Subject: Folding camera quadcopter

Hello,

We mould plastics for toys and small gadgets, and we buy in motors, electronics and optics. We want to sell a folding camera quadcopter to hobby travellers, who carry it in a day bag. We plan 100,000 a year. Factory cost should stay under 80 dollars without the handset.

Folded and complete, it must fit a case 220 mm long, 140 mm wide and 115 mm high. Open, the turning rotors must stay inside a 520 mm square. Ready to fly it weighs at most 600 g. It flies for up to 26 minutes on a charge in still air, and lifts at least 1.7 times its own weight, so that it can hold its place in a breeze.

The camera looks anywhere from level to straight down, and keeps the horizon straight while the aircraft leans 30 degrees. A hard landing must not tear it off. An obstacle sensor looks all the way round to 15 m. It is also sold separately, so the owner must be able to plug it in and pull it out by hand. The battery is changed by hand too.

It is used outdoors in dry weather, from 0 to 40 °C. It works with our 2.4 GHz handset and with phones over 5 GHz WiFi, takes a microSD card, and charges from a micro USB lead. The battery's housing must be flame class V-0, and the battery must pass UN 38.3.

Two limits of our shop. Long edges in polycarbonate do not fill below 1.0 mm in our moulds, though easier-flowing plastics go down to 0.6 mm. And assembly is by hand, one person to a station, so sprung pieces must stay put by themselves until the next part goes on.

Regards,
Product manager

The designer's answer:

**What 26 minutes asks of the rotors**

I budget 527 g, so each rotor carries 132 g (1.3 N) in hover. Two lithium cells of 63 g give 7.6 V × 3.4 Ah = 25.8 Wh. The last 15% is kept for landing, so over 26 minutes the other 21.9 Wh allow a mean draw of 50.6 W.

Large, slow rotors are the cheapest way to come near that. A 202 mm rotor needs 5.3 W of ideal power at this load. With blade, motor and controller losses I estimate 12.5 W each. Four take 50 W and the electronics about 8 W, so 58 W in all, 7.4 W too much for these cells.

**Arms on two levels**

The rotor axes stand 260 mm apart across and 224 mm lengthwise. That leaves 22 mm between front and rear discs. Arms of 112.5 mm (front) and 110.3 mm (rear) reach there from hinges 114.5 mm apart, so the folded arms overlap almost completely.

- On one level and in line, each arm could be only about 45 mm long. The axes would close to 143 mm across, and the smaller rotors would cut the flight to about 17 minutes at best.
- On one level and side by side, the second arm on each flank lies 19.7 mm further out (pod radius plus root radius). With its folded blades the aircraft is at least 144 mm wide, over the 140 mm limit.

So the rear arms sit 29 mm lower and fold forward under the front ones. The top of the rear hub ends 3.5 mm below the front arm, but only 0.3 mm below the lug that carries it. The detent spring can lift the rear arm by 0.2 mm of that, and play in the hinge's bore lets it tilt as well. Over 110.3 mm a tilt of 0.05° uses up the last 0.1 mm, and the play allows far more, so the hub must be expected to rub. The front hinges must stand higher, or the rear motors lower, before release. The high front arms need legs, which fold along them. The tail stands on pads.

Rigid rotors fail as well: on a folded front arm one would reach 254 mm behind the lens. Each blade therefore has its own pivot and is opened by spin.

**Hinges that click, at toy cost**

Steel pins in bushes would add twelve parts, so the cost aim rules them out. Each arm turns on a moulded 5 mm post with a 2 mm screw up its middle. An acetal wedge under a 33 N spring drops into a groove at each end of travel. It holds 33 N × tan(30° flank + 9° friction) × 5.6 mm = 0.15 N m, against a rotor drag of 0.033 N m. One spring serves all six detents, legs included. Small pips hold spring and wedge in a loose arm, as hand assembly needs.

The arms are PC-ABS channels, 12 × 13.6 mm with 1.2 mm walls, open below so that leads are laid in and not threaded. Full lift of 2.6 N stresses the weakest section, beside the lead window at the root, to about 5 MPa. Crashes will decide their life.

**Motors and blades**

A bought 1806 motor drives each rotor directly. It is rated at 28 mN m. Hover takes 33 × (4,900/7,000)² = 16 mN m. Full speed, 7,000 rpm, takes 33 mN m, within the 35 mN m peak but only for short bursts. Lift there is estimated at 260 g a rotor, or 1.97 times the weight.

A blade weighs about 2.4 g and pulls outward with some 57 N at full speed, which puts 5 MPa on the section beside its pivot hole. Polycarbonate would be stiffer, but would need a 1.0 mm trailing edge. Unfilled PA6 fills 0.6 mm, so I take it and accept a softer blade. The hub plates are glass-filled nylon.

**A camera that stays level**

Three small motors drive yaw, roll and pitch directly, each with 0.9 mN m continuous and 1.25 mN m peak. Roll travels 35° each way. Pitch travels from 30° up to 120° down: with only 20° and 90°, the camera could not look level beyond 20° nose down, nor straight down with the nose up. At 120° the lens hood passes the yoke by 2.8 mm. Without roll its lowest corner swings 14.1 mm below an axis that stands 20 mm up, which leaves 5.9 mm to the ground. The pitch motor sits off the roll axis: 4 g × 15 mm is 0.59 mN m, two thirds of what the roll motor can hold. A 3.7 g zinc weight on the other side cancels most of it. Zinc gets that mass into a 12 mm housing. On the pitch axis, a camera of under 10 g costs at most 0.1 mN m for each millimetre out of balance. Yaw lifts nothing while the aircraft is level. At 30° of sideways lean, about 24 g some 7 mm ahead of its axis take 0.8 mN m, close to the motor's limit.

The gimbal hangs on four hollow silicone balls, which should keep out most of the rotors' 82 Hz shaking in hover. Two hooks hang free through the deck and catch the plate after 1 mm of drop.

**Looking all round without a slip ring**

A slip ring and a continuous motor would turn endlessly, but cost more. A 270° micro servo with 19 teeth driving 14 gives 270 × 19/14 = 366°, enough for one full sweep and back. The rangefinder's lead rises through the hollow spindle. The servo's 30 mN m becomes 22 at the head, which needs under 1 mN m to accelerate. The turret snaps into a well in the top cover.

**The pack and its heat**

The pack slides in from the tail onto two blade contacts. Its closed case is ABS V0, with 2.6 mm over the cells for swelling. Two outside latches are pinched to release it and serve as the grip.

The video module gives off 2 W. An aluminium plate of 38 × 90 mm over the belly's vents takes it with a rise of about 25 K in still air.

**Making it**

At 100,000 a year nearly everything plastic is injection moulded, with walls about 1.2 mm and draft of 0.6 to 1° on most faces. The body is ABS. Gears, spindle and detent wedges are acetal, to slide. The yoke and yaw arm are glass-filled nylon. The heat plate is stamped, the weight die-cast and the springs coiled. Left and right arms need separate moulds, but one lens shape serves all four in two colours.

Cells, contacts, motors, servo, camera, rangefinder, satellite receiver, flow camera and video module are bought.

**Leads**

Three motor leads and two light leads run in each arm, and an antenna lead in each front one. The root is open toward the body, so they bend at about 4.5 mm radius when folded, with their slack in the body. The antennas lie in the front legs, one for the handset and one for video.

**Assembly and service**

The frame takes the contacts, flight board and power board, then the arms from below. The belly shell follows with its modules, and the hinge screws pass through it. The gimbal goes in from below, and its driver board from above once the dampers are pulled through. The top cover is plugged in while open, then held by six screws from below, two of them reached through the empty battery bay. Two screws release a rotor.

**Check against the brief**

- Folded size: met, 192 × 124 × 101 mm with the turret on. The blades set the width; over the motor pods it is 98 mm. The gap between the rear hubs and the front lugs must still grow, for which 115 − 101 = 14 mm of height are free.
- Open size: met, 462 × 426 mm.
- Mass: met on the budget, 527 g.
- Flight time: missed, an estimated 22.7 minutes. 25.8 Wh / 58 W is 26.7 minutes to an empty pack, and the flight board lands the aircraft by itself once 15% of the charge is left. Larger cells must win back the lost minutes: 58 W × 26 minutes / 0.85 is 29.6 Wh, and their own weight will ask for more. The present pack is full, so its size has to be worked out along with theirs, with 73 g left under the mass limit and 220 − 192 = 28 mm in the folded length.
- Lift: to be tested, 1.97 estimated. Moist nylon blades may twist by about 0.7° at full speed.
- Camera in hover: met, 30° up to 120° down. Sideways lean: travel met, 35° of roll; the yaw motor's torque is to be tested. Fore-and-aft lean: travel met, as 30° nose down takes 30° up, and 30° nose up takes 90° + 30° = 120° down. At full forward lean the front rotors stand in both sides of the picture; how much of it stays clear must be worked out, and the picture cropped or a narrower lens chosen to match. Hard landing: to be tested.
- Obstacle sensor: all-round view met, 360°, with only 6° to spare, so the servo must be centred at assembly. The module is rated for 20 m; range in sunlight is to be tested, as is the pull to unplug it.
- Battery change by hand: to be tested, about 4 N of pinch expected.
- Heat at 40 °C: to be tested. Cold at 0 °C: to be tested, as the cells then give less charge and power.
- V-0: met by the battery's case, lid and power button, which are all ABS V0. A button in plain ABS would fill a 7.4 mm hole in the housing with plastic outside the class. Still open for the bought socket: its PA6 closes a 14 × 6 mm window in the housing and has no class stated, so it must be ordered in V-0 too. UN 38.3: to be tested.
- Handset and phone links: to be tested. Card: met, a 13 × 2.4 mm slot for a card of 11 × 1 mm. Charging lead: the port is micro USB, but lies 1.4 mm behind a mouth of 11.2 × 6 mm. A plug with a thicker grip may stop short, so the mouth must be enlarged or common leads tried.
- Shop limits: met for long edges, as the 0.6 mm ones are in nylon, and for loose springs and wedges, as the springs sit on pips. Missed for the legs: each must be held against its 33 N spring until its pin is in, so it needs a catch on the arm. A short ring on the polycarbonate sensor window thins to 0.7 mm; its filling is to be tested.
- Cost: not costed, so the 80 dollars are not shown to suffice; a priced parts list has to come first. Moulded hinges, one common spring, one lens shape and the turret without a slip ring serve it; 93 screws work against it.

Another weak spot remains: the front legs do not lock. They give way at 0.16 N m / 42 mm, about 4 N at the foot. That is less than the aircraft's weight of 5.2 N, so a landing with sideways drift can fold them. They need a catch or a firmer detent, which isn't in the model yet.

The model that follows still has the present cells. Please do not release it until larger ones and their pack are settled, as it lands some three minutes too early, nor before the other changes named above are made.

design.py (build123d, millimetres) builds the pieces and their assembly, and ends with product, the parts list, where each made piece names the folder of its shop programs. Its other words: bodies: what moves as one, the first standing still; joins: how the copies of a body hold; joints: a tree, each at 0 in the pose drawn; stops: copies that meet at the end of a range; couples: gears, screws, belts and cables; followers: pushed along until they touch; springs: their two ends; cables: drawn only; order: each copy with the way it comes from, and how far; show: about six seconds of the product at work; limbs: a latch, tab or flap that bends as part of its piece; yearly: how many are made in a year; spec: the ratings, loads, sizes and flows of such a product; drives: what moves each axis; tools: tool points with their payload; balances: it walks, flies, swims or balances. Part 1 of 4:

FILE: design.py
"""The nose points to -y, so the aircraft's left is +x."""

import functools
import math

from build123d import *


WALL, DRAFT, LOW_DRAFT, PIN_DRAFT = 1.2, 1.0, 0.6, 0.7
CUT = Mode.SUBTRACT

# Screws for plastics: shank, pilot hole, clearance hole, counterbore, boss
ST20 = dict(d=2.0, pilot=1.6, clear=2.3, sink=4.2, boss=4.4)
ST17 = dict(d=1.7, pilot=1.35, clear=2.0, sink=3.5, boss=3.8)
ST14 = dict(d=1.4, pilot=1.1, clear=1.7, sink=3.0, boss=3.2)
M16_CLEAR, M16_SINK, M2_CLEAR = 1.9, 3.5, 2.3

# Levels of the body
BELLY_Z, SEAM_Z, NOSE_SEAM_Z, SKIRT_Z = 8, 30.5, 45.5, 40.5
FLANGE_Z, RIM_Z, PANEL_Z, CROWN_Z = 59.5, 61, 69, 70.4
DECK_TOP = SEAM_Z + WALL
HALF_W, CHIN_Y, NOSE_BACK_Y, TAIL_Y = 24.2, -64.6, -62.7, 90
SEAM_STEP = (-42, -36)  # where the seam falls from the nose's level to the tail's
WAIST_Y = 34  # the shoulders end here

# Plans, as the left half from nose to tail: x, y, corner radius
RIM = [(0, -88.5, 200), (29.8, -86.5, 13), (43, -25, 34), (24.8, 31, 50), (24.6, 90.5, 15), (0, 94.5, 60)]
PANEL = [(0, -75, 200), (21.8, -74.5, 6), (32.4, -29, 9), (17.4, 13, 45), (17.4, 84.5, 9), (0, 87.5, 50)]
CROWN = [(0, -57, 40), (8, -56.5, 4), (15, -28, 12), (5, 8, 45), (5, 70, 3), (0, 70.5, 10)]
NOSE = [(0, -88.2, 200), (29.6, -86.2, 13), (34.8, NOSE_BACK_Y, 0)]
CHEEK = [(0, -79.5, 200), (28.4, -78, 7), (31.6, NOSE_BACK_Y - 0.5, 0)]
CHIN = [(0, -68.5, 200), (25.6, -68, 2), (26.6, NOSE_BACK_Y - 0.8, 0)]
FRONT_LUG = [(20, NOSE_BACK_Y - 1.5, 0), (41.8, NOSE_BACK_Y - 1.5, 8.6), (41.8, -47, 7.6), (20, -43.3, 0)]
REAR_LUG = [(22.9, 43, 0), (27, 43, 2), (43.2, 54, 7), (43.2, TAIL_Y, 9), (22.9, TAIL_Y, 0)]
LUG_STEP_Y, LUG_LOW_Z, LUG_TOP_Z = 67, 34, 36
BAY_Y, MOUTH_HALF = -52, 24.6  # the gimbal's recess under the nose
MOUTH = [(MOUTH_HALF + 3, -100, 0), (MOUTH_HALF + 2.4, -77, 0), (MOUTH_HALF, -67, 0), (MOUTH_HALF, -50, 0)]
BAY = [(22, -68, 0), (17.4, BAY_Y, 2), (-17.4, BAY_Y, 2), (-22, -68, 0)]

# Arms: hinge, angle from square, length to the rotor, underside, height of the motor's seat
ARM_W, ARM_H, ARM_PLAY, ROOT_R, POD_R, POD_DECK = 12, 13.6, 0.2, 7.3, 12.4, 2
FRONT = dict(x=33, y=-55, angle=-30.5, length=112.5, floor=NOSE_SEAM_Z, pod=11.8, fold=118.6)
REAR = dict(x=33, y=59.5, angle=28.3, length=110.3, floor=16.5, pod=4.8, fold=116.5)
POST_D, STUB_H, LUG_T, SLEEVE_D = 5, 2, 3, 7.2
WINDOW_X, WINDOW_H, COVER_START = 10.5, 8.8, 9.4  # the root is open toward the body, so that the leads keep a radius of 4 as the arm folds
# Detents: a greased acetal wedge on a spring, which lies on one flank of its groove and so presses the link to its stop
FLANK, DETENT_DEPTH, DETENT_PLAY, DETENT_LEAD, DETENT_R, DETENT_ANGLE = 30, 0.6, 0.08, 0.26, 5.6, -15
WEDGE_L, WEDGE_W, ARM_WEDGE_TIP, ARM_WEDGE_SEAT, LEG_WEDGE_TIP, LEG_WEDGE_SEAT = 3.7, 4, 1, 4, 1.8, 2.7  # the springs' seats are over the arm's underside
PIP_D, PIP_H = 2.25, 1.5  # the spring is pushed onto a pip at each end, which keeps it and the wedge in a loose arm
SPRING_D, SPRING_WIRE, SPRING_COILS, SPRING_FITTED, SPRING_FREE = 3.6, 0.7, 6.5, 8, 10.2  # 33 N: 0.15 N m at an arm, with 9 MPa on the flank, and 0.16 N m at a leg
RIB_T, RIB_PITCH, RIB_LOW, RIB_HIGH = 0.8, 9.6, 5.8, 8.6  # the arms' diagonal ribs
LENS_AT, LENS_L, LENS_H = 51, 52, 4
COVER_BOSS_Y, COVER_SEAT, COVER_SINK = -1.9, 2.7, 1.5
LIGHT_BOARD = (44, 5.6, 0.8)
LEG_X, LEG_Z, LEG_W, LEG_OUT = 9.5, -4.2, 12, 4.9  # the leg's pivot, from the rotor's axis and the arm's underside
LEG_TIP = (-1.3, 3.3, 6.6)  # inner face, outer face, width at the foot
PIN_D, PIN_L, LUG_R, LUG_HALF, KNUCKLE_R, KNUCKLE_HALF = 2, 11.5, 3, 3.9, 3.8, 1.9

# 1806 motor, hub and blades
MOTOR_D, MOTOR_H, MOTOR_BASE, MOTOR_PCD, SHAFT_D = 23, 11.5, 2.4, 12, 2
STATOR_D, STATOR_H, STATOR_Z, SLOTS, POLES = 18, 6, 3, 12, 14
BEARING_Z = (1.0, 6.9)  # MR52ZZ, 2 x 5 x 2.5
HUB_W, HUB_BASE, HUB_GAP, HUB_CAP, PIVOT_R, PIVOT_D, HUB_SCREW_R, HUB_FLOOR = 8.4, 3.2, 3.8, 2.2, 7.5, 3.6, 6.1, 1.4
HUB_SOCKET = 0.7  # the cap's pins stand so deep in the base, which centres the blades and takes their pull
BLADE_ROOT_W, BLADE_ROOT_H, BLADE_SWING = 7.2, 3.65, 110
HUB_POST_R = PIVOT_R * math.sin(math.radians(BLADE_SWING)) - BLADE_ROOT_W / 2
# Blade stations from the pivot: span, leading edge y and z, trailing edge y and z, thickness, thickness of the trailing edge, camber
EDGE = 0.6  # the blades are of unfilled, translucent nylon, which fills an edge this thin where PC needs 1
BLADE = [(4, 3.5, 0, -3.5, 0, 3.4, 2.8, 0), (8, 4.9, 0.6, -5.2, -0.5, 2.9, 1.4, 0.1), (13.5, 6.2, 1.6, -9.8, -2.2, 2.4, EDGE, 0.5),
         (19.5, 7.1, 2.7, -13.6, -3.8, 2.2, EDGE, 0.9), (26, 7.6, 3.1, -13.9, -3.7, 2.05, EDGE, 1.0), (35, 8, 3.4, -12.3, -2.8, 1.85, EDGE, 0.9),
         (46, 8.1, 3.6, -10.3, -1.7, 1.65, EDGE, 0.8), (58, 7.7, 3.7, -8.4, -0.4, 1.5, EDGE, 0.7), (70, 6.9, 3.7, -6.7, 0.7, 1.35, EDGE, 0.5),
         (80, 6, 3.7, -5.4, 1.5, 1.2, EDGE, 0.4), (86, 5.2, 3.7, -4.5, 2, 1.1, EDGE, 0.3), (90, 4.3, 3.6, -3.6, 2.3, 1, EDGE, 0.2),
         (92.3, 3, 3.4, -2.3, 2.6, 0.9, EDGE, 0.1), (93.4, 1.5, 3.2, -0.8, 2.9, 0.8, EDGE, 0)]
CHORD = (0, 0.03, 0.12, 0.33, 0.6, 0.82, 1)  # where a section is drawn, from its nose

# Gimbal
PITCH_Y, PITCH_Z, YAW_Y = -83.5, 20, -72
GM_D, GM_H, GM_PCD, GM_BASE, GM_ROOF = 11.4, 6.4, 7, 2, 4.3  # gimbal motor
HOUSING_R, HOUSING_IN, HOUSING_OUT, CAP_T, CAP_SINK, RING_X = 7.1, 11.2, 20.8, 2.6, 1.3, 12.6  # a groove sets off a ring at each housing's inner end
CAP_SCREW_Y, NOTCH_ANGLE, NOTCH_W, NOTCH_DEPTH = 9.4, 35, 1.8, 3.2  # the caps' screws, and the open notches that the leads are laid in
HOUSING_BORE, PILOT_D, PILOT_H, CRUSH_D, CRUSH_ANGLE = 12.3, 12.1, 1.2, 1, 100  # the pitch motor and the pivot cap each have a pilot between three crush ribs, which bring them in line
BRIDGE_Y, LINK_T, YAW_ARM_Z, PLATE_T = -70, 2.3, 34.5, 1.4
ROLL_BACK = BRIDGE_Y + LINK_T + GM_H
PLATE_Z = YAW_ARM_Z + LINK_T + GM_H
DAMPERS = [(x, y) for x in (-14, 14) for y in (-81, -69)]  # round the gimbal's centre of mass
HOOK_X, HOOK_Y, HOOK_W, HOOK_T, HOOK_FREE, HOOK_BARB, HOOK_DROP, HOOK_SWING = 9, -75, 3, 1, 0.7, 0.55, 1, 4  # safety hooks
DAMPER_NECK, NOSE_DECK_Z, NOSE_DECK_Y = 3.2, 51, -56
CAM_W, CAM_H, CAM_FRONT, CAM_BACK, CAM_WALL, TRUNNION_D = 21, 15.6, -6.5, 8, 1.1, 4.2
HOOD_W, HOOD_H, HOOD_FRONT, LENS_D = 18.6, 14.8, -12.5, 12
CAM_SCREWS = [(x, 5.2) for x in (-7.6, 7.6)]

# Turret
TURRET_Y, MOUND_Z, WELL_D, WELL_FLOOR = -27, 73, 25.6, 52
PEDESTAL_D, PEDESTAL_TOP_D, PEDESTAL_Z, NECK_D = 27, 21.6, 80, 18.4
HEAD_W, HEAD_FRONT, HEAD_BACK, HEAD_Z, HEAD_SPLIT, HEAD_TOP = 19.6, -10.5, 11.5, 88.5, 94.3, 101.3
EAR_X, EAR_T, EAR_LOW, RECEIVER, EMITTER = 12, 1.2, 3, (3.6, 8), (-5, 2.6)
STATUS_X, STATUS_Y, STATUS_L, STATUS_W = -5, -7.2, 3.4, 1.6  # the status light in the head's top
GEAR_MODULE, SPINDLE_TEETH, SERVO_TEETH, GEAR_Z, GEAR_W = 0.4, 14, 19, 70, 2.6
SERVO_Y = GEAR_MODULE * (SPINDLE_TEETH + SERVO_TEETH) / 2 + 0.05
JOURNAL_D, SPIGOT_D, SPINDLE_BORE, TURRET_SCREW_X, PLUG_Y, KEY_Y, KEY_D = 7, 5, 2.2, 8.2, -7.8, 8, 3
SERVO = (8.2, 15.6, 15.6)
CUP_Z, CUP_WALL, TONGUE_HALF, TONGUE_ROOT, SNAP_Z, SNAP_BARB = WELL_FLOOR + 0.2, 1.0, 2.5, 58.5, 68.6, 0.55

# Battery
PACK_HALF, PACK_FRONT, PACK_END, PACK_Z, PACK_TOP, PACK_WALL = 22.4, -5, 95, DECK_TOP, 59.5, 1.1
RECESS_HALF, PACK_TAIL_HALF, GUIDE_Y, GUIDE_PLAY, RAIL_X = 19.4, 17.6, (6, 52), 0.1, 7
CELL, CELL_Y, FOAM = (36, 79, 11.5), 2, (14, 50, 3.5)
LATCH_ROOT, LATCH_IN, LATCH_OUT, LATCH_LOW, LATCH_HIGH, LATCH_SLOPE = 63, 20.75, 22.75, 39, 54, 9
BARB_Y, BARB_L, BARB_X, BARB_PLAY, LATCH_SWING = 79, 4, 23.7, 0.2, 4.2  # each barb catches by 0.8, and lets go at a pinch of about 4 N
BRIDGE, BRIDGE_Z = (72, 82.4), 59.8
CONTACT_Z, SOCKET_BACK, CONTACT_SCREWS = 40, PACK_FRONT + 5.7, [(x, -8.8) for x in (-11, 11)]
BMS_Y, BMS_HALF, BUTTON_Z, USB_Z = 88, 14.5, 40, 50

# Boards and their fixings
FLIGHT_BOARD, FLIGHT_AT, FLIGHT_PITCH, GROMMET_LIP, GROMMET_D, EYELET_D, EYELET_RIM = (37, 37, 1.0), (0, -31.5, 36), 30.5, 1.6, 3.4, 2.4, 0.25
POWER_BOARD, POWER_AT, POWER_HOLES = (42, 80, 1.6), (0, 29, 23.2), [(x, y) for x in (-17.5, 17.5) for y in (-36.5, 36.5)]
GIMBAL_BOARD, GIMBAL_AT, GIMBAL_HOLES = (44, 27, 1.0), (0, -68.5, 55.2), [(-19, -1.5), (19, -1.5)]
FLIGHT_HOLES = [(x * FLIGHT_PITCH / 2, y * FLIGHT_PITCH / 2) for x in (-1, 1) for y in (-1, 1)]
PHASE_X, PHASE_Y, LIGHT_PADS_Y, BATTERY_PADS, HARNESS_PLUG = 18.7, (11, 17, 23), (28.4, 31), [(x, -35.5) for x in (-11, 11)], (0, -36.6)  # on the power board
FLIGHT_PLUGS = dict(power=(0, 14.6), gimbal=(-5.5, -14.6), gps=(5, -14.6), video=(-14.6, 5), flow=(-14.6, -5), turret=(14.6, 6.5), antenna=(15, -8.5))
GIMBAL_PLUGS = dict(gyro=(-16.6, 9.9), roll=(-7, 9.9), yaw=(4.1, 9.9), pitch=(15.2, 9.9), supply=(17.7, -9.4))
HARNESS = ["VBAT", "VBAT", "GND", "GND", "M1", "M2", "M3", "M4", "LIGHTS", "GND"]  # its cores from -x to +x, as they lie in the aircraft
LIGHT_PADS = [(-1.3, 0), (1.3, 0)]
FLOW_AT, FLOW_HOLES, FLOW_WINDOW = (0, 8, 13.5), [(-7.5, 0), (7.5, 0)], 8.8
SPREADER, SPREADER_Y, SPREADER_T = (38, 90, 2), -4, 0.76  # 68 cm2: in still air the video module's 2 W warm it by 25 K
SPREADER_Z = FLOW_AT[2] - SPREADER_T
CAN, CAN_X, THERMAL_PAD, PAD_SQUEEZE = (16, 18, 2.4), -4, 1, 0.2
VIDEO_AT, VIDEO_HOLES, VIDEO_SOCKET_X = (0, -36.5, FLOW_AT[2] + THERMAL_PAD - PAD_SQUEEZE + CAN[2]), [(15.5, -9), (-15.5, 9)], -11
GPS_AT, GPS_HOLES = (0, -58, 62), [(-12.5, 0), (12.5, 0)]
SHELL_SCREWS, SHELL_BOSS_Z = [(x, -16.5) for x in (-12, 12)], 24
# The top cover's screws are reached from below: beside the gimbal, under the shoulders and through the empty battery bay
COVER_SCREWS = [(s * x, y, seat, under) for s in (-1, 1) for x, y, seat, under in ((24.5, -79, 52.8, NOSE_DECK_Z), (29, -25, 61.5, FLANGE_Z), (12.5, 76.5, 61.7, BRIDGE_Z))]
SEAT_T = 1.4
FEET, FOOT_D, PAD_T = [(x, 80) for x in (-34, 34)], 8, 1.5
CHIN_FEET, CHIN_FOOT_Z = [(x, -36.5) for x in (-16, 16)], 5  # folded, it stands on these, with the hanging camera clear of the ground


def tan(degrees):
    return math.tan(math.radians(degrees))


def polar(r, degrees, x=0.0, y=0.0):
    return x + r * math.cos(math.radians(degrees)), y + r * math.sin(math.radians(degrees))


def both(half):
    """A whole plan from its left half."""
    return half + [(-x, y, r) for x, y, r in reversed(half) if x]


def side(plan, s):
    """The plan as it is for s = 1, and mirrored for s = -1."""
    return plan if s > 0 else [(-x, y, r) for x, y, r in reversed(plan)]


def rect(x0, x1, y0, y1, r=0.0):
    (x0, x1), (y0, y1) = sorted((x0, x1)), sorted((y0, y1))
    return [(x0, y0, r), (x1, y0, r), (x1, y1, r), (x0, y1, r)]


def shifted(spots, at):
    return [(x + at[0], y + at[1]) for x, y in spots]


def outline(plan, z=0.0, inset=0.0):
    """The face of an anticlockwise plan with rounded corners, drawn in by inset."""
    points, runs = [Vector(x, y, z) for x, y, _ in plan], []
    for k, p in enumerate(points):
        a, b = (p - points[k - 1]).normalized(), (points[(k + 1) % len(plan)] - p).normalized()
        turn = math.atan2(a.cross(b).Z, a.dot(b))
        inward = Vector(-a.Y - b.Y, a.X + b.X).normalized()
        p, hand = p + inward * (inset / math.cos(turn / 2)), math.copysign(1, turn)
        r = max(plan[k][2] - hand * inset, 0.2) if plan[k][2] else 0
        reach = r * abs(math.tan(turn / 2))
        runs.append((p - a * reach, p + inward * (hand * r * (1 / math.cos(turn / 2) - 1)), p + b * reach, r))
    edges = []
    for k, (start, middle, end, r) in enumerate(runs):
        edges += [Edge.make_three_point_arc(start, middle, end)] if r else []
        edges.append(Edge.make_line(end, runs[(k + 1) % len(runs)][0]))
    return Face(Wire(edges))


def stack(plan, levels, mode=Mode.ADD, on=Plane.XY):
    """A ruled loft of one plan through (height, inset) levels."""
    return loft([on * outline(plan, z, inset) for z, inset in levels], ruled=True, mode=mode)


def prism(plan, z0, z1, draft=DRAFT, inset=0.0, mode=Mode.ADD, on=Plane.XY):
    """The plan extruded from z0 to z1, narrowing by the draft."""
    if not draft:
        return extrude(on * outline(plan, z0, inset), z1 - z0, dir=on.z_dir, mode=mode)
    return stack(plan, [(z0, inset), (z1, inset + abs(z1 - z0) * tan(draft))], mode, on)


def rounds(spots, d, z0, z1, draft=0.0, mode=Mode.ADD, on=Plane.XY):
    """Bosses, pins or holes of diameter d at z0, narrowing by the draft toward z1."""
    high, way = abs(z1 - z0), on.z_dir * math.copysign(1, z1 - z0)
    with BuildPart() as pins:
        with Locations(*[Plane(on.from_local_coords((x, y, z0)), x_dir=on.x_dir, z_dir=way) for x, y in spots]):
            if draft:
                Cone(d / 2, d / 2 - high * tan(draft), high, align=(Align.CENTER, Align.CENTER, Align.MIN))
            else:
                Cylinder(d / 2, high, align=(Align.CENTER, Align.CENTER, Align.MIN))
    return feature(pins.part, mode)


def pilots(spots, screw, z0, z1):
    """Cored holes for self-tapping screws, from their mouth at z0."""
    rounds(spots, screw["pilot"] + abs(z1 - z0) * tan(PIN_DRAFT), z0, z1, PIN_DRAFT, CUT)


def feature(shape, mode=Mode.ADD):
    """Adds a shape to the part that is being built, if there is one."""
    if BuildPart._get_context(log=False) and mode != Mode.PRIVATE:
        add(shape, mode=mode)
    return shape


def turned(profile, at=(0, 0), mode=Mode.ADD, on=Plane.XY):
    """A profile of (radius, height) revolved about the normal of a plane."""
    face = Face(Wire.make_polygon([on.from_local_coords((at[0] + r, at[1], z)) for r, z in profile]))
    return revolve(face, Axis(on.from_local_coords((*at, 0)), on.z_dir), mode=mode)


def across(profile, a, b, along="x", mode=Mode.ADD):
    """A side profile extruded from a to b: (y, z) along x, or (x, z) along y."""
    points = [(a, u, z) if along == "x" else (u, a, z) for u, z in profile]
    return extrude(Face(Wire.make_polygon(points)), b - a, dir=(1, 0, 0) if along == "x" else (0, 1, 0), mode=mode)


def flatted(d, flat, z):
    """A round of diameter d with a flat at that distance toward +y."""
    x = math.sqrt(d * d / 4 - flat * flat)
    return Face(Wire([Edge.make_three_point_arc((-x, flat, z), (0, -d / 2, z), (x, flat, z)), Edge.make_line((x, flat, z), (-x, flat, z))]))


def gear(teeth, z, phase=0.0, backlash=0.08):
    """The face of a 20 degree involute spur gear, with a tooth at the angle phase."""
    pitch = GEAR_MODULE * teeth / 2
    base, tip, root = pitch * math.cos(math.radians(20)), pitch + GEAR_MODULE, pitch - 1.25 * GEAR_MODULE
    involute = lambda r: math.tan(math.acos(base / r)) - math.acos(base / r)
    half = lambda r: math.degrees((math.pi * GEAR_MODULE - backlash) / 4 / pitch + involute(pitch) - involute(max(r, base)))
    at = lambda r, angle: Vector(*polar(r, angle), z)
    edges, step = [], 360 / teeth
    for a in (phase + k * step for k in range(teeth)):
        flank = [base, (base + tip) / 2, tip]
        edges += [Edge.make_line(at(root, a - half(root)), at(base, a - half(base))), Edge.make_three_point_arc(*[at(r, a - half(r)) for r in flank]),
                  Edge.make_line(at(tip, a - half(tip)), at(tip, a + half(tip))), Edge.make_three_point_arc(*[at(r, a + half(r)) for r in flank[::-1]]),
                  Edge.make_line(at(base, a + half(base)), at(root, a + half(root))), Edge.make_line(at(root, a + half(root)), at(root, a + step - half(root)))]
    return Face(Wire(edges))


ALONG_X = Plane((0, 0, 0), x_dir=(0, 1, 0), z_dir=(1, 0, 0))  # sketches in (y, z)
ALONG_Y = Plane((0, 0, 0), x_dir=(-1, 0, 0), z_dir=(0, 1, 0))  # sketches in (-x, z)
CENTRE = [(0, 0)]


def hinges(arm):
    return [(s * arm["x"], arm["y"]) for s in (-1, 1)]


def heading(arm, s):
    """The way an open arm points."""
    return arm["angle"] if s > 0 else 180 - arm["angle"]


def sense(arm, s):
    """1 if the arm folds anticlockwise, seen from above."""
    return s if arm is FRONT else -s


def arm_wedge(profile, on=Plane.XY, grow=0.0, mode=Mode.ADD):
    """A profile of (way round the hinge, z), fanned out from the hinge's axis, so that a flank bears on its whole length as the arm turns."""
    ends = (DETENT_R - WEDGE_L / 2 - grow, DETENT_R + WEDGE_L / 2 + grow)
    return loft([Face(Wire.make_polygon([on.from_local_coords((r, v * r / DETENT_R, z)) for v, z in profile])) for r in ends], ruled=True, mode=mode)


def vee(tip, low, high, middle=0.0):
    """The profile of a wedge with a flat tip."""
    half = tip / 2 + (high - low) / tan(FLANK)
    return [(middle - tip / 2, low), (middle + tip / 2, low), (middle + half, high), (middle - half, high)]


def cover_screws(arm):
    length = arm["length"]
    return [(17, COVER_BOSS_Y), (length - 22, COVER_BOSS_Y)] + ([(length, y) for y in (-7.8, 7.8)] if arm is FRONT else [])


# ---- Body

def blend(a, b, part):
    return [tuple(u + (v - u) * part for u, v in zip(p, q)) for p, q in zip(a, b)]


def cover_room(grow=0.0):
    """The hollow of the top cover."""
    rim, panel = both(RIM), both(PANEL)
    levels = [(rim, RIM_Z - 1, WALL), (rim, RIM_Z + 0.5, WALL + 0.05), (blend(rim, panel, 0.5), 65.1, 0.8), (panel, PANEL_Z - 1.5, 0.2),
              (blend(panel, both(CROWN), 0.4), CROWN_Z - 1.7, 0), (both(CROWN), CROWN_Z - WALL, 0)]
    return loft([outline(plan, z + grow, inset - grow) for plan, z, inset in levels], ruled=True, mode=Mode.PRIVATE)


def well_slots(mode):
    """The turret's barbs catch under their upper edges."""
    return [prism(rect(s * 11.6, s * 15, TURRET_Y - TONGUE_HALF - 1, TURRET_Y + TONGUE_HALF + 1), WELL_FLOOR - WALL - 0.1, SNAP_Z + 0.6, 2, mode=mode) for s in (-1, 1)]


def make_top_cover():
    rim, panel, well, turret = both(RIM), both(PANEL), WELL_D / 2, (0, TURRET_Y)
    with BuildPart() as cover:
        prism(rim, RIM_Z, RIM_Z + 1, draft=0)
        loft([outline(rim, RIM_Z + 1), outline(blend(rim, panel, 0.5), 66.1), outline(panel, PANEL_Z)])
        prism(panel, PANEL_Z - 0.5, PANEL_Z + 1, draft=0, inset=0.15, mode=CUT)
        prism(panel, PANEL_Z - 0.5, PANEL_Z, draft=0, inset=0.85)
        loft([outline(panel, PANEL_Z, 0.85), outline(blend(panel, both(CROWN), 0.45), CROWN_Z - 0.45), outline(both(CROWN), CROWN_Z)])
        # the mound and the well that the turret plugs into
        turned([(0, PANEL_Z), (21, PANEL_Z), (21, PANEL_Z + 0.4), (18.6, CROWN_Z + 0.15), (16.6, CROWN_Z + 0.8), (15, CROWN_Z + 1.7), (well + 1, MOUND_Z), (0, MOUND_Z)], turret)
        with BuildPart(mode=CUT):
            add(cover_room())
            turned([(0, PANEL_Z - 2), (17.5, PANEL_Z - 2), (17.4, CROWN_Z - 1.1), (15.2, CROWN_Z), (0, CROWN_Z)], turret)
        rounds([turret], WELL_D + 2.4, CROWN_Z + 0.5, WELL_FLOOR - WALL, DRAFT)
        turned([(0, WELL_FLOOR), (well - 0.33, WELL_FLOOR), (well, MOUND_Z - 0.3), (well + 0.3, MOUND_Z), (0, MOUND_Z)], turret, CUT)
        well_slots(CUT)
        prism(rect(-4.6, 4.6, TURRET_Y + PLUG_Y - 1.6, TURRET_Y + PLUG_Y + 1.6), WELL_FLOOR - 2, WELL_FLOOR + 1, draft=0, mode=CUT)
        rounds([(0, TURRET_Y + KEY_Y)], KEY_D + 0.3, WELL_FLOOR - 2, WELL_FLOOR + 1, mode=CUT)  # takes the turret's key pin and drains the well
        # bosses and the ribs that hold the battery down
        with BuildPart():
            for x, y, seat, _ in COVER_SCREWS:
                rounds([(x, y)], ST20["boss"], seat + SEAT_T, CROWN_Z, -LOW_DRAFT)
            rounds(shifted(GPS_HOLES, GPS_AT), ST17["boss"], GPS_AT[2] + 1, CROWN_Z, -LOW_DRAFT)
            for x in (-11, 11):
                prism(rect(x - 0.6, x + 0.6, 2, 46), BRIDGE_Z, CROWN_Z, -LOW_DRAFT)
            add(cover_room(0.4).fuse(prism(rim, WELL_FLOOR, RIM_Z, draft=0, inset=2, mode=Mode.PRIVATE)), mode=Mode.INTERSECT)
        for x, y, seat, _ in COVER_SCREWS:
            pilots([(x, y)], ST20, seat + SEAT_T, max(seat + 6.6, 64.5))
        pilots(shifted(GPS_HOLES, GPS_AT), ST17, GPS_AT[2] + 1, GPS_AT[2] + 5.6)
    return cover.part


FRAME_FRONT = rect(-HALF_W - 0.1, HALF_W + 0.1, NOSE_BACK_Y - 2, WAIST_Y)
TUNNEL_HALF = 22.8


def below_seam(mode):
    """All that lies under the seam between the frame and the belly shell."""
    return across([(-120, -10), (120, -10), (120, SEAM_Z), (SEAM_STEP[1], SEAM_Z), (SEAM_STEP[0], NOSE_SEAM_Z), (-120, NOSE_SEAM_Z)], -70, 70, mode=mode)


def lug_dome(s, wall, mode):
    """The cap over a rear hinge; with a wall, its hollow."""
    with BuildPart() as dome:
        low, top = LUG_LOW_Z - wall, LUG_TOP_Z - wall
        plan = side(REAR_LUG if not wall else [(x + 0.6 * (x < 23), y, r) for x, y, r in REAR_LUG], s)
        prism(plan, SEAM_Z - wall, top, inset=wall)
        across([(30, low - 1.2), (LUG_STEP_Y - 2.5 + wall, low), (LUG_STEP_Y + wall, top - 0.6), (LUG_STEP_Y + 4 + wall, top), (LUG_STEP_Y + 4 + wall, 45), (30, 45)], -60, 60, mode=CUT)
        across([(s * (41.3 - 1.4 * wall), LUG_TOP_Z + 0.1), (s * 44, LUG_TOP_Z - 2.4 - 1.3 * wall), (s * 44, LUG_TOP_Z + 0.1)], 30, 100, "y", CUT)
    return feature(dome.part, mode)


def front_wire_way(s, mode):
    return across([(-55.8, NOSE_SEAM_Z - 1), (-42.5, NOSE_SEAM_Z - 1), (-43, 52.8), (-44.8, 54.6), (-52.4, 54.6), (-55.2, 51.8)], s * 22, s * 26, mode=mode)


def catch_window(s, mode):
    """For a barb of the battery."""
    return prism(rect(BARB_Y - BARB_L - 0.4, BARB_Y + BARB_PLAY, LATCH_LOW - 0.5, LATCH_HIGH + 0.7), s * (HALF_W + 1), s * 22, mode=mode, on=ALONG_X)


def make_frame():
    nose, posts = both(NOSE), [(spot, arm) for arm in (FRONT, REAR) for spot in hinges(arm)]
    with BuildPart() as frame:
        # skin: nose, shoulders, the battery's tunnel and the caps of the rear hinges
        prism(FRAME_FRONT, RIM_Z, SEAM_Z, LOW_DRAFT)
        prism(rect(-HALF_W - 0.2, HALF_W + 0.2, WAIST_Y - 1, BRIDGE[1]), SEAM_Z, RIM_Z, LOW_DRAFT)
        stack(nose, [(RIM_Z, 0), (NOSE_SEAM_Z + 0.4, 0.26), (NOSE_SEAM_Z, 0.6)])  # the chamfer shows as the seam round the nose
        with BuildPart():
            prism(both(RIM), FLANGE_Z, RIM_Z, draft=0, inset=0.4)
            prism(rect(-60, 60, NOSE_BACK_Y - 1, WAIST_Y - 2), FLANGE_Z, RIM_Z, draft=0, mode=Mode.INTERSECT)
        for s in (-1, 1):
            lug_dome(s, 0, Mode.ADD)
        below_seam(CUT)
        # hollows
        prism(rect(-TUNNEL_HALF, TUNNEL_HALF, NOSE_DECK_Y, BRIDGE[0]), DECK_TOP, RIM_Z + 1, -0.55, mode=CUT)
        prism(rect(-TUNNEL_HALF - 0.25, TUNNEL_HALF + 0.25, BRIDGE[0] - 0.4, 100), SEAM_Z - 1, BRIDGE_Z, 0.55, mode=CUT)
        prism(nose, RIM_Z + 1, NOSE_DECK_Z + WALL, inset=WALL, mode=CUT)
        prism(rect(-TUNNEL_HALF - 0.2, TUNNEL_HALF + 0.2, -70, NOSE_DECK_Y + 1), NOSE_DECK_Z + WALL, RIM_Z + 1, -LOW_DRAFT, mode=CUT)
        prism(nose, NOSE_SEAM_Z - 1, NOSE_DECK_Z, inset=WALL + 0.3, mode=CUT)
        prism(rect(-TUNNEL_HALF - 0.2, TUNNEL_HALF + 0.2, -70, NOSE_DECK_Y + 1), NOSE_SEAM_Z - 1, NOSE_DECK_Z, mode=CUT)
        prism(rect(-19, 19, -50, SEAM_STEP[1] + 2, 2), SEAM_Z, DECK_TOP, draft=0)
        for s in (-1, 1):
            lug_dome(s, WALL, CUT)
            front_wire_way(s, CUT)
            prism(rect(s * 18.9, s * 22.6, SEAM_STEP[1] - 2, SEAM_STEP[1] + 5), SEAM_Z - 1, DECK_TOP + 1, draft=0, mode=CUT)
        # hinge posts
        rounds(hinges(REAR), 2 * ROOT_R - 2, SEAM_Z, LUG_LOW_Z - 0.9, -DRAFT)
        rounds(hinges(REAR), 2 * ROOT_R - 4.4, SEAM_Z, LUG_LOW_Z - 1.5, DRAFT, CUT)
        for spot, arm in posts:
            foot = arm["floor"] + STUB_H
            rounds([spot], POST_D - 0.2, foot, RIM_Z - 0.5 if arm is FRONT else LUG_LOW_Z - 1, -0.55)
            pilots([spot], ST20, foot, foot + 9.5)
        for s in (-1, 1):  # a rib on the flange ties each front post to the side wall
            prism(rect(s * 23.1, s * (FRONT["x"] + 0.4), FRONT["y"] - 1, FRONT["y"] + 1), RIM_Z - 0.1, RIM_Z + 1.4, draft=0)
        # the battery's stops, guides, catches and lead-in, and the windows for cables and the gimbal's hooks
        for s in (-1, 1):
            prism(rect(s * 8.4, s * 23.4, PACK_FRONT - 1.3, PACK_FRONT), DECK_TOP, CONTACT_Z - 1)
            prism(rect(s * 9.8, s * 12.2, PACK_FRONT - 2.8, PACK_FRONT - 0.6), DECK_TOP, CONTACT_Z - 1)
            face = PACK_HALF - (LID_Z - DECK_TOP) * tan(LOW_DRAFT) + GUIDE_PLAY
            for y in GUIDE_Y:
                prism(side([(face, y, 0), (face + 1.3, y - 0.3, 0), (face + 1.3, y + 6, 0), (face, y + 1.2, 0)], s), DECK_TOP, LID_Z - 1, LOW_DRAFT)
            catch_window(s, CUT)
        across([(BRIDGE[0] - 2.2, DECK_TOP), (BRIDGE[0], DECK_TOP - 0.35), (BRIDGE[0], DECK_TOP)], -PACK_HALF, PACK_HALF, mode=CUT)
        prism(rect(-8, 8, -17, -9.5, 1.5), SEAM_Z - 1, DECK_TOP + 1, draft=0, mode=CUT)
        wide, long = HOOK_X + HOOK_T / 2 + HOOK_FREE, HOOK_W / 2 + HOOK_FREE
        prism(rect(-wide, wide, HOOK_Y - long, HOOK_Y + long, 0.5), NOSE_DECK_Z - 1, NOSE_DECK_Z + 2, draft=0, mode=CUT)
        rounds(DAMPERS, DAMPER_NECK, NOSE_DECK_Z - 1, NOSE_DECK_Z + 2, mode=CUT)
        # screw bosses
        for x, y, seat, under in COVER_SCREWS:
            rounds([(x, y)], 6.4, seat + SEAT_T + 0.7, under + 0.5, -DRAFT)
            rounds([(x, y)], ST20["sink"], seat, under - 0.5, -LOW_DRAFT, CUT)
            rounds([(x, y)], ST20["clear"], seat, seat + SEAT_T, mode=CUT)
            rounds([(x, y)], ST20["boss"] + 0.25, seat + SEAT_T, seat + SEAT_T + 1, mode=CUT)
        for spots, screw, end, root, depth in ((shifted(FLIGHT_HOLES, FLIGHT_AT), ST17, FLIGHT_AT[2] - GROMMET_LIP, DECK_TOP, -5), (CONTACT_SCREWS, ST17, CONTACT_Z - 1, DECK_TOP, -5),
                                               (shifted(GIMBAL_HOLES, GIMBAL_AT), ST17, GIMBAL_AT[2], NOSE_DECK_Z + WALL, -5), (SHELL_SCREWS, ST20, SHELL_BOSS_Z, SEAM_Z, 6.5),
                                               (shifted(POWER_HOLES, POWER_AT), ST20, POWER_AT[2], SEAM_Z, 6)):
            rounds(spots, screw["boss"], end, root, -DRAFT)
            pilots(spots, screw, end, end + depth)
    return frame.part


TUB = both([(HALF_W, CHIN_Y + 0.3, 0), (HALF_W, TAIL_Y + 0.5, 6)])
LUG_FLOOR = REAR["floor"]


def rear_stop(s):
    """The plan of the block behind a rear arm; its front face stops the arm."""
    x, y = polar(ARM_W / 2 + 0.02, REAR["angle"] + 90, REAR["x"], REAR["y"])
    face = lambda at: y + (at - x) * tan(REAR["angle"])
    clear = REAR["y"] + ROOT_R + 0.4
    return side([(18, clear, 0), (x + (clear - y) / tan(REAR["angle"]), clear, 0), (REAR_LUG[2][0], face(REAR_LUG[2][0]), 0), REAR_LUG[3], (18, TAIL_Y, 0)], s)


def chin(wall, mode):
    """The nose's skirt and the cheeks that run down from it; with a wall, their hollow."""
    levels = [(NOSE, NOSE_SEAM_Z + wall, 0.27), (NOSE, SKIRT_Z + 1, 0.35), (CHEEK, 27, 0), (CHIN, BELLY_Z + 4, 0)]
    return loft([outline(both(plan), z, inset + wall) for plan, z, inset in levels], ruled=True, mode=mode)


def tub(wall, mode):
    """The belly with its bevelled edge; with a wall, its hollow."""
    return stack(TUB, [(NOSE_SEAM_Z + 1, wall - 0.17), (BELLY_Z + 4 + wall * 0.4, wall + 0.2), (BELLY_Z + wall, 3 + wall * 0.5)], mode)


VENTS = [(x, y) for x in (-10, -6, -2, 2, 6, 10) for y in (-43, -30, 24, 38, 52)]
GRILLE = [-12, -8, -4, 0, 4, 8, 12]


def grille_slots(mode):
    """With the port through which the camera's lead is plugged into the video module from the open bay."""
    with BuildPart() as slots:
        for x in GRILLE:
            prism(rect(x - 1, x + 1, VIDEO_AT[2] + 6, 38, 0.9), BAY_Y - 0.5, BAY_Y + 2, 2, on=ALONG_Y)
        prism(rect(-VIDEO_SOCKET_X - 4.3, -VIDEO_SOCKET_X + 4.3, VIDEO_AT[2], VIDEO_AT[2] + 4, 0.9), BAY_Y - 0.5, BAY_Y + 2, 2, on=ALONG_Y)
    return feature(slots.part, mode)


def card_slot(mode):
    """For a microSD card, 11 x 1."""
    return prism(rect(VIDEO_AT[1] - 6.5, VIDEO_AT[1] + 6.5, VIDEO_AT[2] + 0.85, VIDEO_AT[2] + 3.25), HALF_W + 1, HALF_W - 2, 2, mode=mode, on=ALONG_X)


def rear_wire_way(s, mode):
    return across([(43.6, LUG_FLOOR), (REAR["y"] + ROOT_R - 0.3, LUG_FLOOR), (REAR["y"] + ROOT_R, SEAM_Z + 0.3), (42.4, SEAM_Z + 0.3)], s * 21, s * 26, mode=mode)


def make_belly_shell():
    floor = BELLY_Z + WALL
    with BuildPart() as belly:
        tub(0, Mode.ADD)
        chin(0, Mode.ADD)
        for s in (-1, 1):
            prism(side([(18, y, r) if x < 23 else (x, y, r) for x, y, r in REAR_LUG], s), LUG_FLOOR, LUG_FLOOR - LUG_T, inset=0.25)
            with BuildPart():
                prism(side([(18, 55, 0), (REAR_LUG[2][0], 55, 0), REAR_LUG[3], (18, TAIL_Y, 0)], s), SEAM_Z, LUG_FLOOR)
                prism([(x + s * 3 * (abs(x) > 40), y + 3 * (y > 80) + 3 * tan(REAR["angle"]) * (abs(x) > 40 and y < 80), 0) for x, y, _ in rear_stop(s)], LUG_FLOOR, SEAM_Z, mode=Mode.INTERSECT)
            stack(side(FRONT_LUG, s), [(NOSE_SEAM_Z, 0), (NOSE_SEAM_Z - 1.3, 0.03), (NOSE_SEAM_Z - LUG_T, 2.8)])
            prism(rect(s * 22, s * (FRONT["x"] - 2), NOSE_BACK_Y - 1, FRONT["y"]), NOSE_SEAM_Z - 0.1, NOSE_SEAM_Z - LUG_T)
        rounds(FEET, FOOT_D + 0.4, PAD_T, LUG_FLOOR - LUG_T + 0.5, -2)
        rounds(CHIN_FEET, FOOT_D + 0.4, CHIN_FOOT_Z, BELLY_Z + 0.5, -2)
        below_seam(Mode.INTERSECT)
        # hollows, and the gimbal's recess with its grille
        with BuildPart(mode=CUT):
            tub(WALL, Mode.ADD)
            prism(BAY, NOSE_SEAM_Z + 2, BELLY_Z, -0.55, inset=-WALL + 0.2, mode=CUT)
            prism(rect(-40, 40, -80, CHIN_Y + 1.2), NOSE_SEAM_Z + 2, BELLY_Z, -0.55, mode=CUT)
            across([(BAY_Y - 1, floor), (BAY_Y - 8.5, floor + 3.4), (CHIN_Y, floor + 3.4), (CHIN_Y, floor)], -HALF_W, HALF_W, mode=CUT)  # the floor rises beside the bay, where the core would end in a knife edge
        with BuildPart(mode=CUT):
            chin(WALL, Mode.ADD)
            prism(rect(-45, 45, CHIN_Y + 0.1, -40), NOSE_SEAM_Z + 2, BELLY_Z, -0.55, mode=CUT)
        prism(BAY, NOSE_SEAM_Z + 2, BELLY_Z - 1, 0.55, mode=CUT)
        with BuildPart(mode=CUT):
            prism(both(MOUTH), SKIRT_Z, BELLY_Z - 1, draft=0)
            prism(rect(-45, 45, CHIN_Y + 0.1, -40), NOSE_SEAM_Z + 2, BELLY_Z - 1, -0.55, mode=CUT)
        grille_slots(CUT)
        card_slot(CUT)
        for s in (-1, 1):
            prism(rear_stop(s), SEAM_Z + 1, LUG_FLOOR - LUG_T + 1.5, inset=WALL + 0.1, mode=CUT)
            rear_wire_way(s, CUT)
        rounds(FEET, FOOT_D - 2, PAD_T + WALL, LUG_FLOOR, -2, CUT)
        rounds(CHIN_FEET, FOOT_D - 2, CHIN_FOOT_Z + WALL, floor + 0.1, -2, CUT)
        # two rails lift the battery from the sill to the deck
        with BuildPart():
            for x in (-RAIL_X, RAIL_X):
                prism(rect(x - 0.5, x + 0.5, BRIDGE[0] + 0.4, TAIL_Y - 0.3), DECK_TOP - 0.1, floor - 0.1, -0.55)
            across([(TAIL_Y - 5, DECK_TOP - 0.1), (TAIL_Y - 0.5, SEAM_Z - 0.1), (TAIL_Y + 1, SEAM_Z - 0.1), (TAIL_Y + 1, DECK_TOP - 0.1)], -HALF_W, HALF_W, mode=CUT)
            tub(WALL / 2, Mode.INTERSECT)
        # hinge stubs, their screw holes and the detents' grooves
        for arm in (FRONT, REAR):
            z = arm["floor"]
            rounds(hinges(arm), POST_D, z, z + STUB_H, 3)
            rounds(hinges(arm), ST20["clear"], z - LUG_T, z + STUB_H, mode=CUT)
            rounds(hinges(arm), ST20["sink"], z - LUG_T, z - WALL, mode=CUT)
            for s in (-1, 1):
                for turn, lead in ((0, -DETENT_LEAD), (arm["fold"], DETENT_LEAD)):
                    on = Plane(Pos(s * arm["x"], arm["y"], z) * Rot(0, 0, heading(arm, s) + sense(arm, s) * (DETENT_ANGLE + turn)))
                    arm_wedge(vee(ARM_WEDGE_TIP, -DETENT_DEPTH - DETENT_LEAD * tan(FLANK), 0.1, sense(arm, s) * lead), on, 0.2, CUT)
        # vents, the flow camera's window and the bosses
        with BuildSketch(Plane.XY.offset(BELLY_Z)):
            with Locations(*VENTS):
                SlotOverall(10, 1.8, rotation=90)
        extrude(amount=WALL, mode=CUT)
        rounds([FLOW_AT[:2]], 7, BELLY_Z, floor, mode=CUT)
        rounds([(x, y) for x, y, _, under in COVER_SCREWS if under == BRIDGE_Z], ST20["sink"] + 0.4, BELLY_Z, floor, mode=CUT)
        rounds(SHELL_SCREWS, 6.6, SHELL_BOSS_Z + 0.8, floor, -DRAFT)
        rounds(SHELL_SCREWS, ST20["sink"], SHELL_BOSS_Z - SEAT_T, BELLY_Z, -DRAFT, CUT)
        rounds(SHELL_SCREWS, ST20["clear"], SHELL_BOSS_Z - SEAT_T, SHELL_BOSS_Z, mode=CUT)
        rounds(SHELL_SCREWS, ST20["boss"] + 0.3, SHELL_BOSS_Z, SHELL_BOSS_Z + 1, mode=CUT)
        for x, y in shifted(VIDEO_HOLES, VIDEO_AT):  # the heat spreader lies on these ribs, and the flow camera's screws clamp it
            prism(rect(x - 0.45, x + 0.45, y - 3.2, y + 3.2), SPREADER_Z, floor, -DRAFT)
        for spots, top in ((shifted(VIDEO_HOLES, VIDEO_AT), VIDEO_AT[2]), (shifted(FLOW_HOLES, FLOW_AT), SPREADER_Z)):
            rounds(spots, ST17["boss"], top, floor, -DRAFT)
            pilots(spots, ST17, top, BELLY_Z + 0.9)
    return belly.part


# ---- Arms: x runs from the hinge to the rotor, and the arm folds toward +y

ARM_WEDGE_PLAN = [(DETENT_R + a * WEDGE_L / 2, b * WEDGE_W / 2 * (1 + a * WEDGE_L / 2 / DETENT_R), 0.4) for a, b in ((-1, -1), (1, -1), (1, 1), (-1, 1))]
LEG_WEDGE_PLAN = rect(-WEDGE_L / 2, WEDGE_L / 2, -WEDGE_W / 2, WEDGE_W / 2, 0.4)
ARM_WEDGE_Z, LEG_WEDGE_Z = -ARM_PLAY - DETENT_DEPTH, LEG_Z + KNUCKLE_R - DETENT_DEPTH  # their tips


def pip(at, z, way):
    return turned([(r, z + way * h) for r, h in ((0, -0.1), (PIP_D / 2, -0.1), (PIP_D / 2 - 0.02, PIP_H - 0.4), (PIP_D / 2 - 0.3, PIP_H), (0, PIP_H))], at)


def shoulder(tip, z, wide=WEDGE_W):
    """Where the flanks of a wedge end."""
    return z + (wide - tip) / 2 * tan(FLANK)


def make_arm_detent():
    """Drawn about the hinge; it fits its pocket one way round only."""
    top = shoulder(ARM_WEDGE_TIP, ARM_WEDGE_Z)
    with BuildPart() as wedge:
        prism(ARM_WEDGE_PLAN, ARM_WEDGE_Z, top, draft=0)
        arm_wedge(vee(ARM_WEDGE_TIP, ARM_WEDGE_Z, top + 0.2), grow=0.2, mode=Mode.INTERSECT)
        prism(ARM_WEDGE_PLAN, top, ARM_WEDGE_SEAT, 0.55)
        pip((DETENT_R, 0), ARM_WEDGE_SEAT, 1)
    return wedge.part


def make_leg_detent():
    top = shoulder(LEG_WEDGE_TIP, LEG_WEDGE_Z, WEDGE_L)
    with BuildPart() as wedge:
        prism(LEG_WEDGE_PLAN, LEG_WEDGE_Z, top, draft=0)
        across(vee(LEG_WEDGE_TIP, LEG_WEDGE_Z, top + 0.2), -WEDGE_W, WEDGE_W, "y", Mode.INTERSECT)
        prism(LEG_WEDGE_PLAN, top, LEG_WEDGE_SEAT, 0.55)
        pip((0, 0), LEG_WEDGE_SEAT, 1)
    return wedge.part


def arm_room(arm, grow=0.0):
    """The hollow of an arm, open below."""
    length, pod, half = arm["length"], arm["pod"], ARM_W / 2 - WALL + grow
    with BuildPart() as room:
        prism(rect(0, length - 5, -half, half), -0.5, ARM_H - WALL + grow)
        across([(-half - 0.1, ARM_H - 3 + grow), (-half + 2, ARM_H - WALL + grow + 0.1), (-half - 0.1, ARM_H)], ROOT_R, length, mode=CUT)
        rounds([(length, 0)], 2 * (POD_R + WALL - 0.3 - grow), pod - POD_DECK + grow, ARM_H, -DRAFT, CUT)
        rounds(CENTRE, 2 * (ROOT_R - WALL + grow), -0.5, ARM_H - WALL + grow, DRAFT)
        rounds([(length, 0)], 2 * (POD_R - WALL + grow), -0.5, pod - POD_DECK + grow, DRAFT)
        if arm is FRONT:
            prism(rect(length + 5, length + LEG_X + LEG_OUT - WALL + grow, -half, half, 1), -0.5, 5.8 + grow)
    return room.part


def arm_openings(arm, mode):
    """The notch for the lens, the window in the barrel and the slot under the motor."""
    start, end, half = LENS_AT - LENS_L / 2, LENS_AT + LENS_L / 2, ARM_W / 2
    wall = half - WALL / 2  # its end is rounded
    window = [(-9, 1.1, 0), (WINDOW_X + 1, 1.1, 0), (WINDOW_X + 1, wall - 1.2, 0), (WINDOW_X - 0.2, wall, 0.6), (WINDOW_X + 1, wall + 1.2, 0), (WINDOW_X + 1, 9, 0), (-9, 9, 0)]
    return [prism(rect(start, end, -half - 1, -half + 2), -0.1, LENS_H, 3, mode=mode), prism(window, -0.1, WINDOW_H, 3, mode=mode),
            prism(rect(arm["length"] - 15.5, arm["length"] - 6.5, -2, 2), 0, min(arm["pod"] + 0.6, ARM_H - WALL), 2, mode=mode)]


def arm_ribs(arm):
    """A zigzag under the roof, which stiffens the open section against twist; the leads run below it."""
    length, reach = arm["length"], ARM_W / 2 - WALL + 0.5
    with BuildPart() as ribs:
        for k in range(int((length - 33) / RIB_PITCH)):
            diagonal = Plane((ROOT_R + 2 + (k + 0.5) * RIB_PITCH, 0, 0), x_dir=(1, (-1) ** k, 0), z_dir=(0, 0, 1))
            prism(rect(-1.5 * reach, 1.5 * reach, -RIB_T / 2, RIB_T / 2), RIB_LOW - 0.1, ARM_H, -0.55, on=diagonal)
        across([(0, 0), (length, 0), (length, RIB_HIGH), (length - 28, RIB_HIGH), (length - 37, RIB_LOW), (30, RIB_LOW), (21, RIB_HIGH), (0, RIB_HIGH)], -ARM_W, ARM_W, "y", CUT)
        add(arm_room(arm, 0.4), mode=Mode.INTERSECT)
    return ribs.part


def leg_bracket():
    """Two lugs for the leg's pin, on a block that holds its detent."""
    pivot, pod, low = FRONT["length"] + LEG_X, FRONT["pod"], LEG_Z - LUG_R - 0.1
    with BuildPart() as bracket:
        across([(pivot - LUG_R, LEG_Z), (pivot + LUG_R, LEG_Z), (pivot + LUG_R + 0.1, 0), (pivot + 6, 0), (pivot + 6, pod), (pivot - LUG_R - 0.17, pod)], -5, 5, "y")
        rounds([(-pivot, LEG_Z)], 2 * LUG_R, -5, 5, on=ALONG_Y)
        prism(rect(pivot - 7, pivot + 7, -LUG_HALF + 0.05, LUG_HALF - 0.05), low, pod, -0.55, mode=Mode.INTERSECT)
        with BuildPart(mode=Mode.INTERSECT):
            add(arm_room(FRONT, 0.3))
            prism(rect(pivot - 4, pivot + 3.5, -4.5, 4.5), low, 0, draft=0)
        prism(rect(pivot - 5, pivot + 5, -KNUCKLE_HALF - 0.2, KNUCKLE_HALF + 0.2), 0, low, -0.55, mode=CUT)
        rounds([(-pivot, LEG_Z)], PIN_D + 0.2, -5, 5, mode=CUT, on=ALONG_Y)
    return bracket.part

def make_arm(arm):
    length, pod, half, pod_at = arm["length"], arm["pod"], ARM_W / 2, [(arm["length"], 0)]
    collar, cuff = ((14, 25), length - 31) if arm is FRONT else ((24, 38), length - 26)
    with BuildPart() as shell:
        prism(rect(0, length - 5, -half, half), 0, ARM_H)
        prism(rect(cuff, length - 5, -half - 0.35, half + 0.35), 0, ARM_H)
        prism(rect(*collar, 0, half + 0.4), 0, ARM_H)
        if arm is REAR:  # the collar runs over the top, which steps up on a slant toward the motor; the front edge has a small bevel
            stack(rect(collar[0] + 0.25, collar[1] - 0.25, -half + 1.2, half + 0.1), [(ARM_H - 0.1, 0), (ARM_H + 0.4, 0.4)])
            stack([(cuff + 5, -half + 0.2, 0), (length - 5, -half + 0.2, 0), (length - 5, half - 0.2, 0), (cuff + 0.5, half - 0.2, 0)], [(ARM_H - 0.1, 0), (ARM_H + 1, 0.9)])
            loft([Face(Wire.make_polygon([(x, half + 1, ARM_H - 2.1), (x, half - 2.2, ARM_H + 1.1), (x, half + 1, ARM_H + 1.1)])) for x in (collar[0], length - 5)], mode=CUT)
        else:  # a line across the top marks the collar
            across([(collar[0] - 0.4, ARM_H), (collar[0], ARM_H - 0.25), (collar[0] + 0.4, ARM_H)], -half, half + 1, "y", CUT)
        # the bevel along the upper edge runs out on a slant at the cuff
        start = collar[0] if arm is FRONT else ROOT_R + 2
        loft([Face(Wire.make_polygon([(a, -half - 1, ARM_H - 2.6), (b, -half + 2.9, ARM_H + 0.6), (a, -half - 1, ARM_H + 0.6)])) for a, b in ((start - 1, start + 0.6), (cuff + 1, cuff - 3))], ruled=True, mode=CUT)
        rounds(pod_at, 2 * POD_R - 0.8, pod, ARM_H + 2, -DRAFT, CUT)
        rounds(CENTRE, 2 * ROOT_R, 0, ARM_H, DRAFT)
        rounds(pod_at, 2 * POD_R, 0, pod, DRAFT)
        if arm is FRONT:
            stack(rect(length + 5, length + LEG_X + LEG_OUT, -half, half, 2.5), [(0, 0), (6, 0.1), (7.4, 1.3)])
        add(arm_room(arm), mode=CUT)
        arm_openings(arm, CUT)
        add(arm_ribs(arm))
        if arm is FRONT:
            add(leg_bracket())
            at, floor = Plane((length + LEG_X, 0, 0)), LEG_WEDGE_SEAT + SPRING_FITTED
            prism(LEG_WEDGE_PLAN, 0, LEG_WEDGE_SEAT + DETENT_DEPTH + 0.3, 0.55, -DETENT_PLAY, CUT, at)
            across([(length + LEG_X + x, z) for x, z in ((-2.2, 0), (2.2, 0), (1.8, 0.4), (-1.8, 0.4))], -1.7, 1.7, "y", CUT)
            rounds(CENTRE, SPRING_D + 0.18, LEG_WEDGE_SEAT, floor, 0.55, CUT, at)
            pip((length + LEG_X, 0), floor, -1)
        # pivot sleeve and detent pocket; a web from the pocket to the first boss makes up for the window
        at, floor = Plane.XY.rotated((0, 0, DETENT_ANGLE)), ARM_WEDGE_SEAT + SPRING_FITTED
        rounds(CENTRE, SLEEVE_D, 0, ARM_H - 0.5, -LOW_DRAFT)
        with BuildPart():
            prism(ARM_WEDGE_PLAN, 0, ARM_H - WALL + 0.1, -LOW_DRAFT, -1.2, on=at)
            prism(rect(DETENT_R, cover_screws(arm)[0][0], COVER_BOSS_Y - 0.5, COVER_BOSS_Y + 0.5), COVER_SEAT + 0.1, ARM_H - WALL + 0.1, -LOW_DRAFT)
            add(arm_room(arm, 0.4), mode=Mode.INTERSECT)
        turned([(0, 0), (POST_D / 2 + 0.35, 0), (POST_D / 2 + 0.08, 0.3), (POST_D / 2 + 0.2, ARM_H - 0.4), (POST_D / 2 + 0.6, ARM_H), (0, ARM_H)], mode=CUT)
        stack(ARM_WEDGE_PLAN, [(0, -DETENT_PLAY - 0.25), (0.3, -DETENT_PLAY), (floor, 0.03)], CUT, at)
        pip(polar(DETENT_R, DETENT_ANGLE), floor, -1)
        # motor seat and the cover's bosses
        rounds([polar(MOTOR_PCD / 2, a, length) for a in range(45, 360, 90)], M2_CLEAR, pod - POD_DECK - 0.1, pod + 0.1, mode=CUT)
        rounds(pod_at, 5, pod - POD_DECK - 0.1, pod + 0.1, mode=CUT)
        for x, y in cover_screws(arm):
            top = ARM_H - WALL + 0.1 if x < length else pod - 1
            rounds([(x, y)], ST17["boss"], COVER_SEAT, top, -LOW_DRAFT)
            prism(rect(x - 0.5, x + 0.5, y, math.copysign(half - 1.1 if x < length else POD_R - 0.8, y)), COVER_SEAT, top - 0.05, -LOW_DRAFT)
            pilots([(x, y)], ST17, COVER_SEAT, COVER_SEAT + 5.6)
    return shell.part


def make_arm_cover(arm):
    length, half, pod_at = arm["length"], ARM_W / 2 - WALL - 0.15, [(arm["length"], 0)]
    with BuildPart() as cover:
        prism(rect(COVER_START, length - 5, -half, half), 0, WALL, draft=0)
        rounds(pod_at, 2 * (POD_R - WALL - 0.15), 0, WALL)
        prism(rect(LENS_AT - 20, LENS_AT + 20, -half + 1.2, -half + 2.1), WALL, WALL + 0.6, draft=0)  # holds the lens against the wall
        if arm is FRONT:
            prism(rect(length + LEG_X - 4.9, length + POD_R, -LEG_W / 2 - 0.3, LEG_W / 2 + 0.3, 1), 0, WALL, draft=0, mode=CUT)  # clears the leg and passes the antenna's lead
        else:
            turned([(0, 0.1), (9.3, 0.1), (8.9, -3.6), (7.4, -5.6), (3, -6), (0, -6)], pod_at[0])
            turned([(0, WALL + 0.1), (8.2, WALL + 0.1), (7.7, -3.1), (6.7, -4.4), (3, -4.8), (0, -4.8)], pod_at[0], CUT)
        rounds(cover_screws(arm), 5.3, WALL, COVER_SEAT)
        rounds(cover_screws(arm), ST17["sink"], -0.1, COVER_SINK, mode=CUT)
        rounds(cover_screws(arm), ST17["clear"], 0, COVER_SEAT, mode=CUT)
    return cover.part


def mirrored(part):
    with BuildPart() as other:
        add(mirror(part, Plane.XZ, mode=Mode.PRIVATE))
    return other.part


@functools.cache
def make_front_left_arm():
    return make_arm(FRONT)


def make_front_right_arm():
    return mirrored(make_front_left_arm())


@functools.cache
def make_rear_right_arm():
    return make_arm(REAR)


def make_rear_left_arm():
    return mirrored(make_rear_right_arm())


def make_front_left_arm_cover():
    return make_arm_cover(FRONT)


def make_front_right_arm_cover():
    return mirrored(make_arm_cover(FRONT))


def make_rear_right_arm_cover():
    return make_arm_cover(REAR)


def make_rear_left_arm_cover():
    return mirrored(make_arm_cover(REAR))


def make_arm_lens():
    """Lies in the notch of the arm's wall; its flange stands on the cover, behind the wall."""
    half, inner = LENS_L / 2 - 0.25, -ARM_W / 2 + WALL
    with BuildPart() as lens:
        prism(rect(-half, half, -ARM_W / 2, inner + 0.05), 0, 2.2, draft=0)
        prism(rect(-half - 1.5, half + 1.5, inner + 0.12, inner + 1.3), WALL, LENS_H + 0.8, LOW_DRAFT)
        prism(rect(-half, half, inner - 0.3, inner + 0.6), WALL, LENS_H - 0.1, draft=0)
    return lens.part


LEG_L = FRONT["floor"] + ARM_PLAY + LEG_Z
LEG_IN = LEG_Z + 0.2
LEG_LEAN = math.degrees(math.atan((LEG_TIP[0] - LEG_IN) / (LEG_L - 3)))
LEG_FOLD = round(90 + LEG_LEAN - 0.1, 1)
SEAT_GAP = 0.25  # under the wedge's tip, so that it always lies on the flank
SEAT_Z = LEG_WEDGE_Z - LEG_Z - SEAT_GAP


def leg_section(z, wall=0.0):
    """The leg's section at z from its pivot: a channel that is open toward the body."""
    part = max(0.0, (-z - 3) / (LEG_L - 3))
    inner, outer, width = (a + (b - a) * part for a, b in zip((LEG_IN, LEG_OUT, LEG_W), LEG_TIP))
    inner, outer, half = inner - bool(wall), outer - wall, width / 2 - wall * 1.25
    lean = (outer - inner) * tan(2)
    return outline([(inner, -half, 0), (outer, lean - half, 2.4 - wall), (outer, half - lean, 2.4 - wall), (inner, half, 0)], z)


def leg_room(wall=WALL):
    return loft([leg_section(z, wall) for z in (-LEG_Z + 1, -3, -LEG_L + 1.5 + wall)], ruled=True, mode=Mode.PRIVATE)


def leg_knuckle():
    """The cam between the lugs: a lobe with a flank toward each of the wedge's two seats."""
    web, foot = LEG_OUT - WALL + 0.2, SEAT_GAP / tan(FLANK) - LEG_WEDGE_TIP / 2
    seat = [(2, SEAT_Z), (foot, SEAT_Z), (foot - 2 / tan(FLANK), SEAT_Z + 2)]
    folded = [polar(math.hypot(x, z), 180 + LEG_FOLD - math.degrees(math.atan2(z, x))) for x, z in reversed(seat)]
    with BuildPart() as knuckle:
        across([(web, SEAT_Z), *seat[1:], *folded, (web, -SEAT_Z - 0.3)], -2, 2, "y")
        with BuildPart(mode=Mode.INTERSECT):
            rounds(CENTRE, 2 * KNUCKLE_R, -3, 3, on=ALONG_Y)
            prism(rect(0, web + 1, -3, 3), -4, 0, draft=0)
            prism(rect(0, web + 1, -3, 3), 0, SEAT_Z + 0.1, draft=0)
        prism(rect(-KNUCKLE_HALF - 0.03, KNUCKLE_HALF + 0.03, -5, 5), web, -KNUCKLE_R - 0.1, 0.55, mode=Mode.INTERSECT, on=ALONG_X)
    return knuckle.part
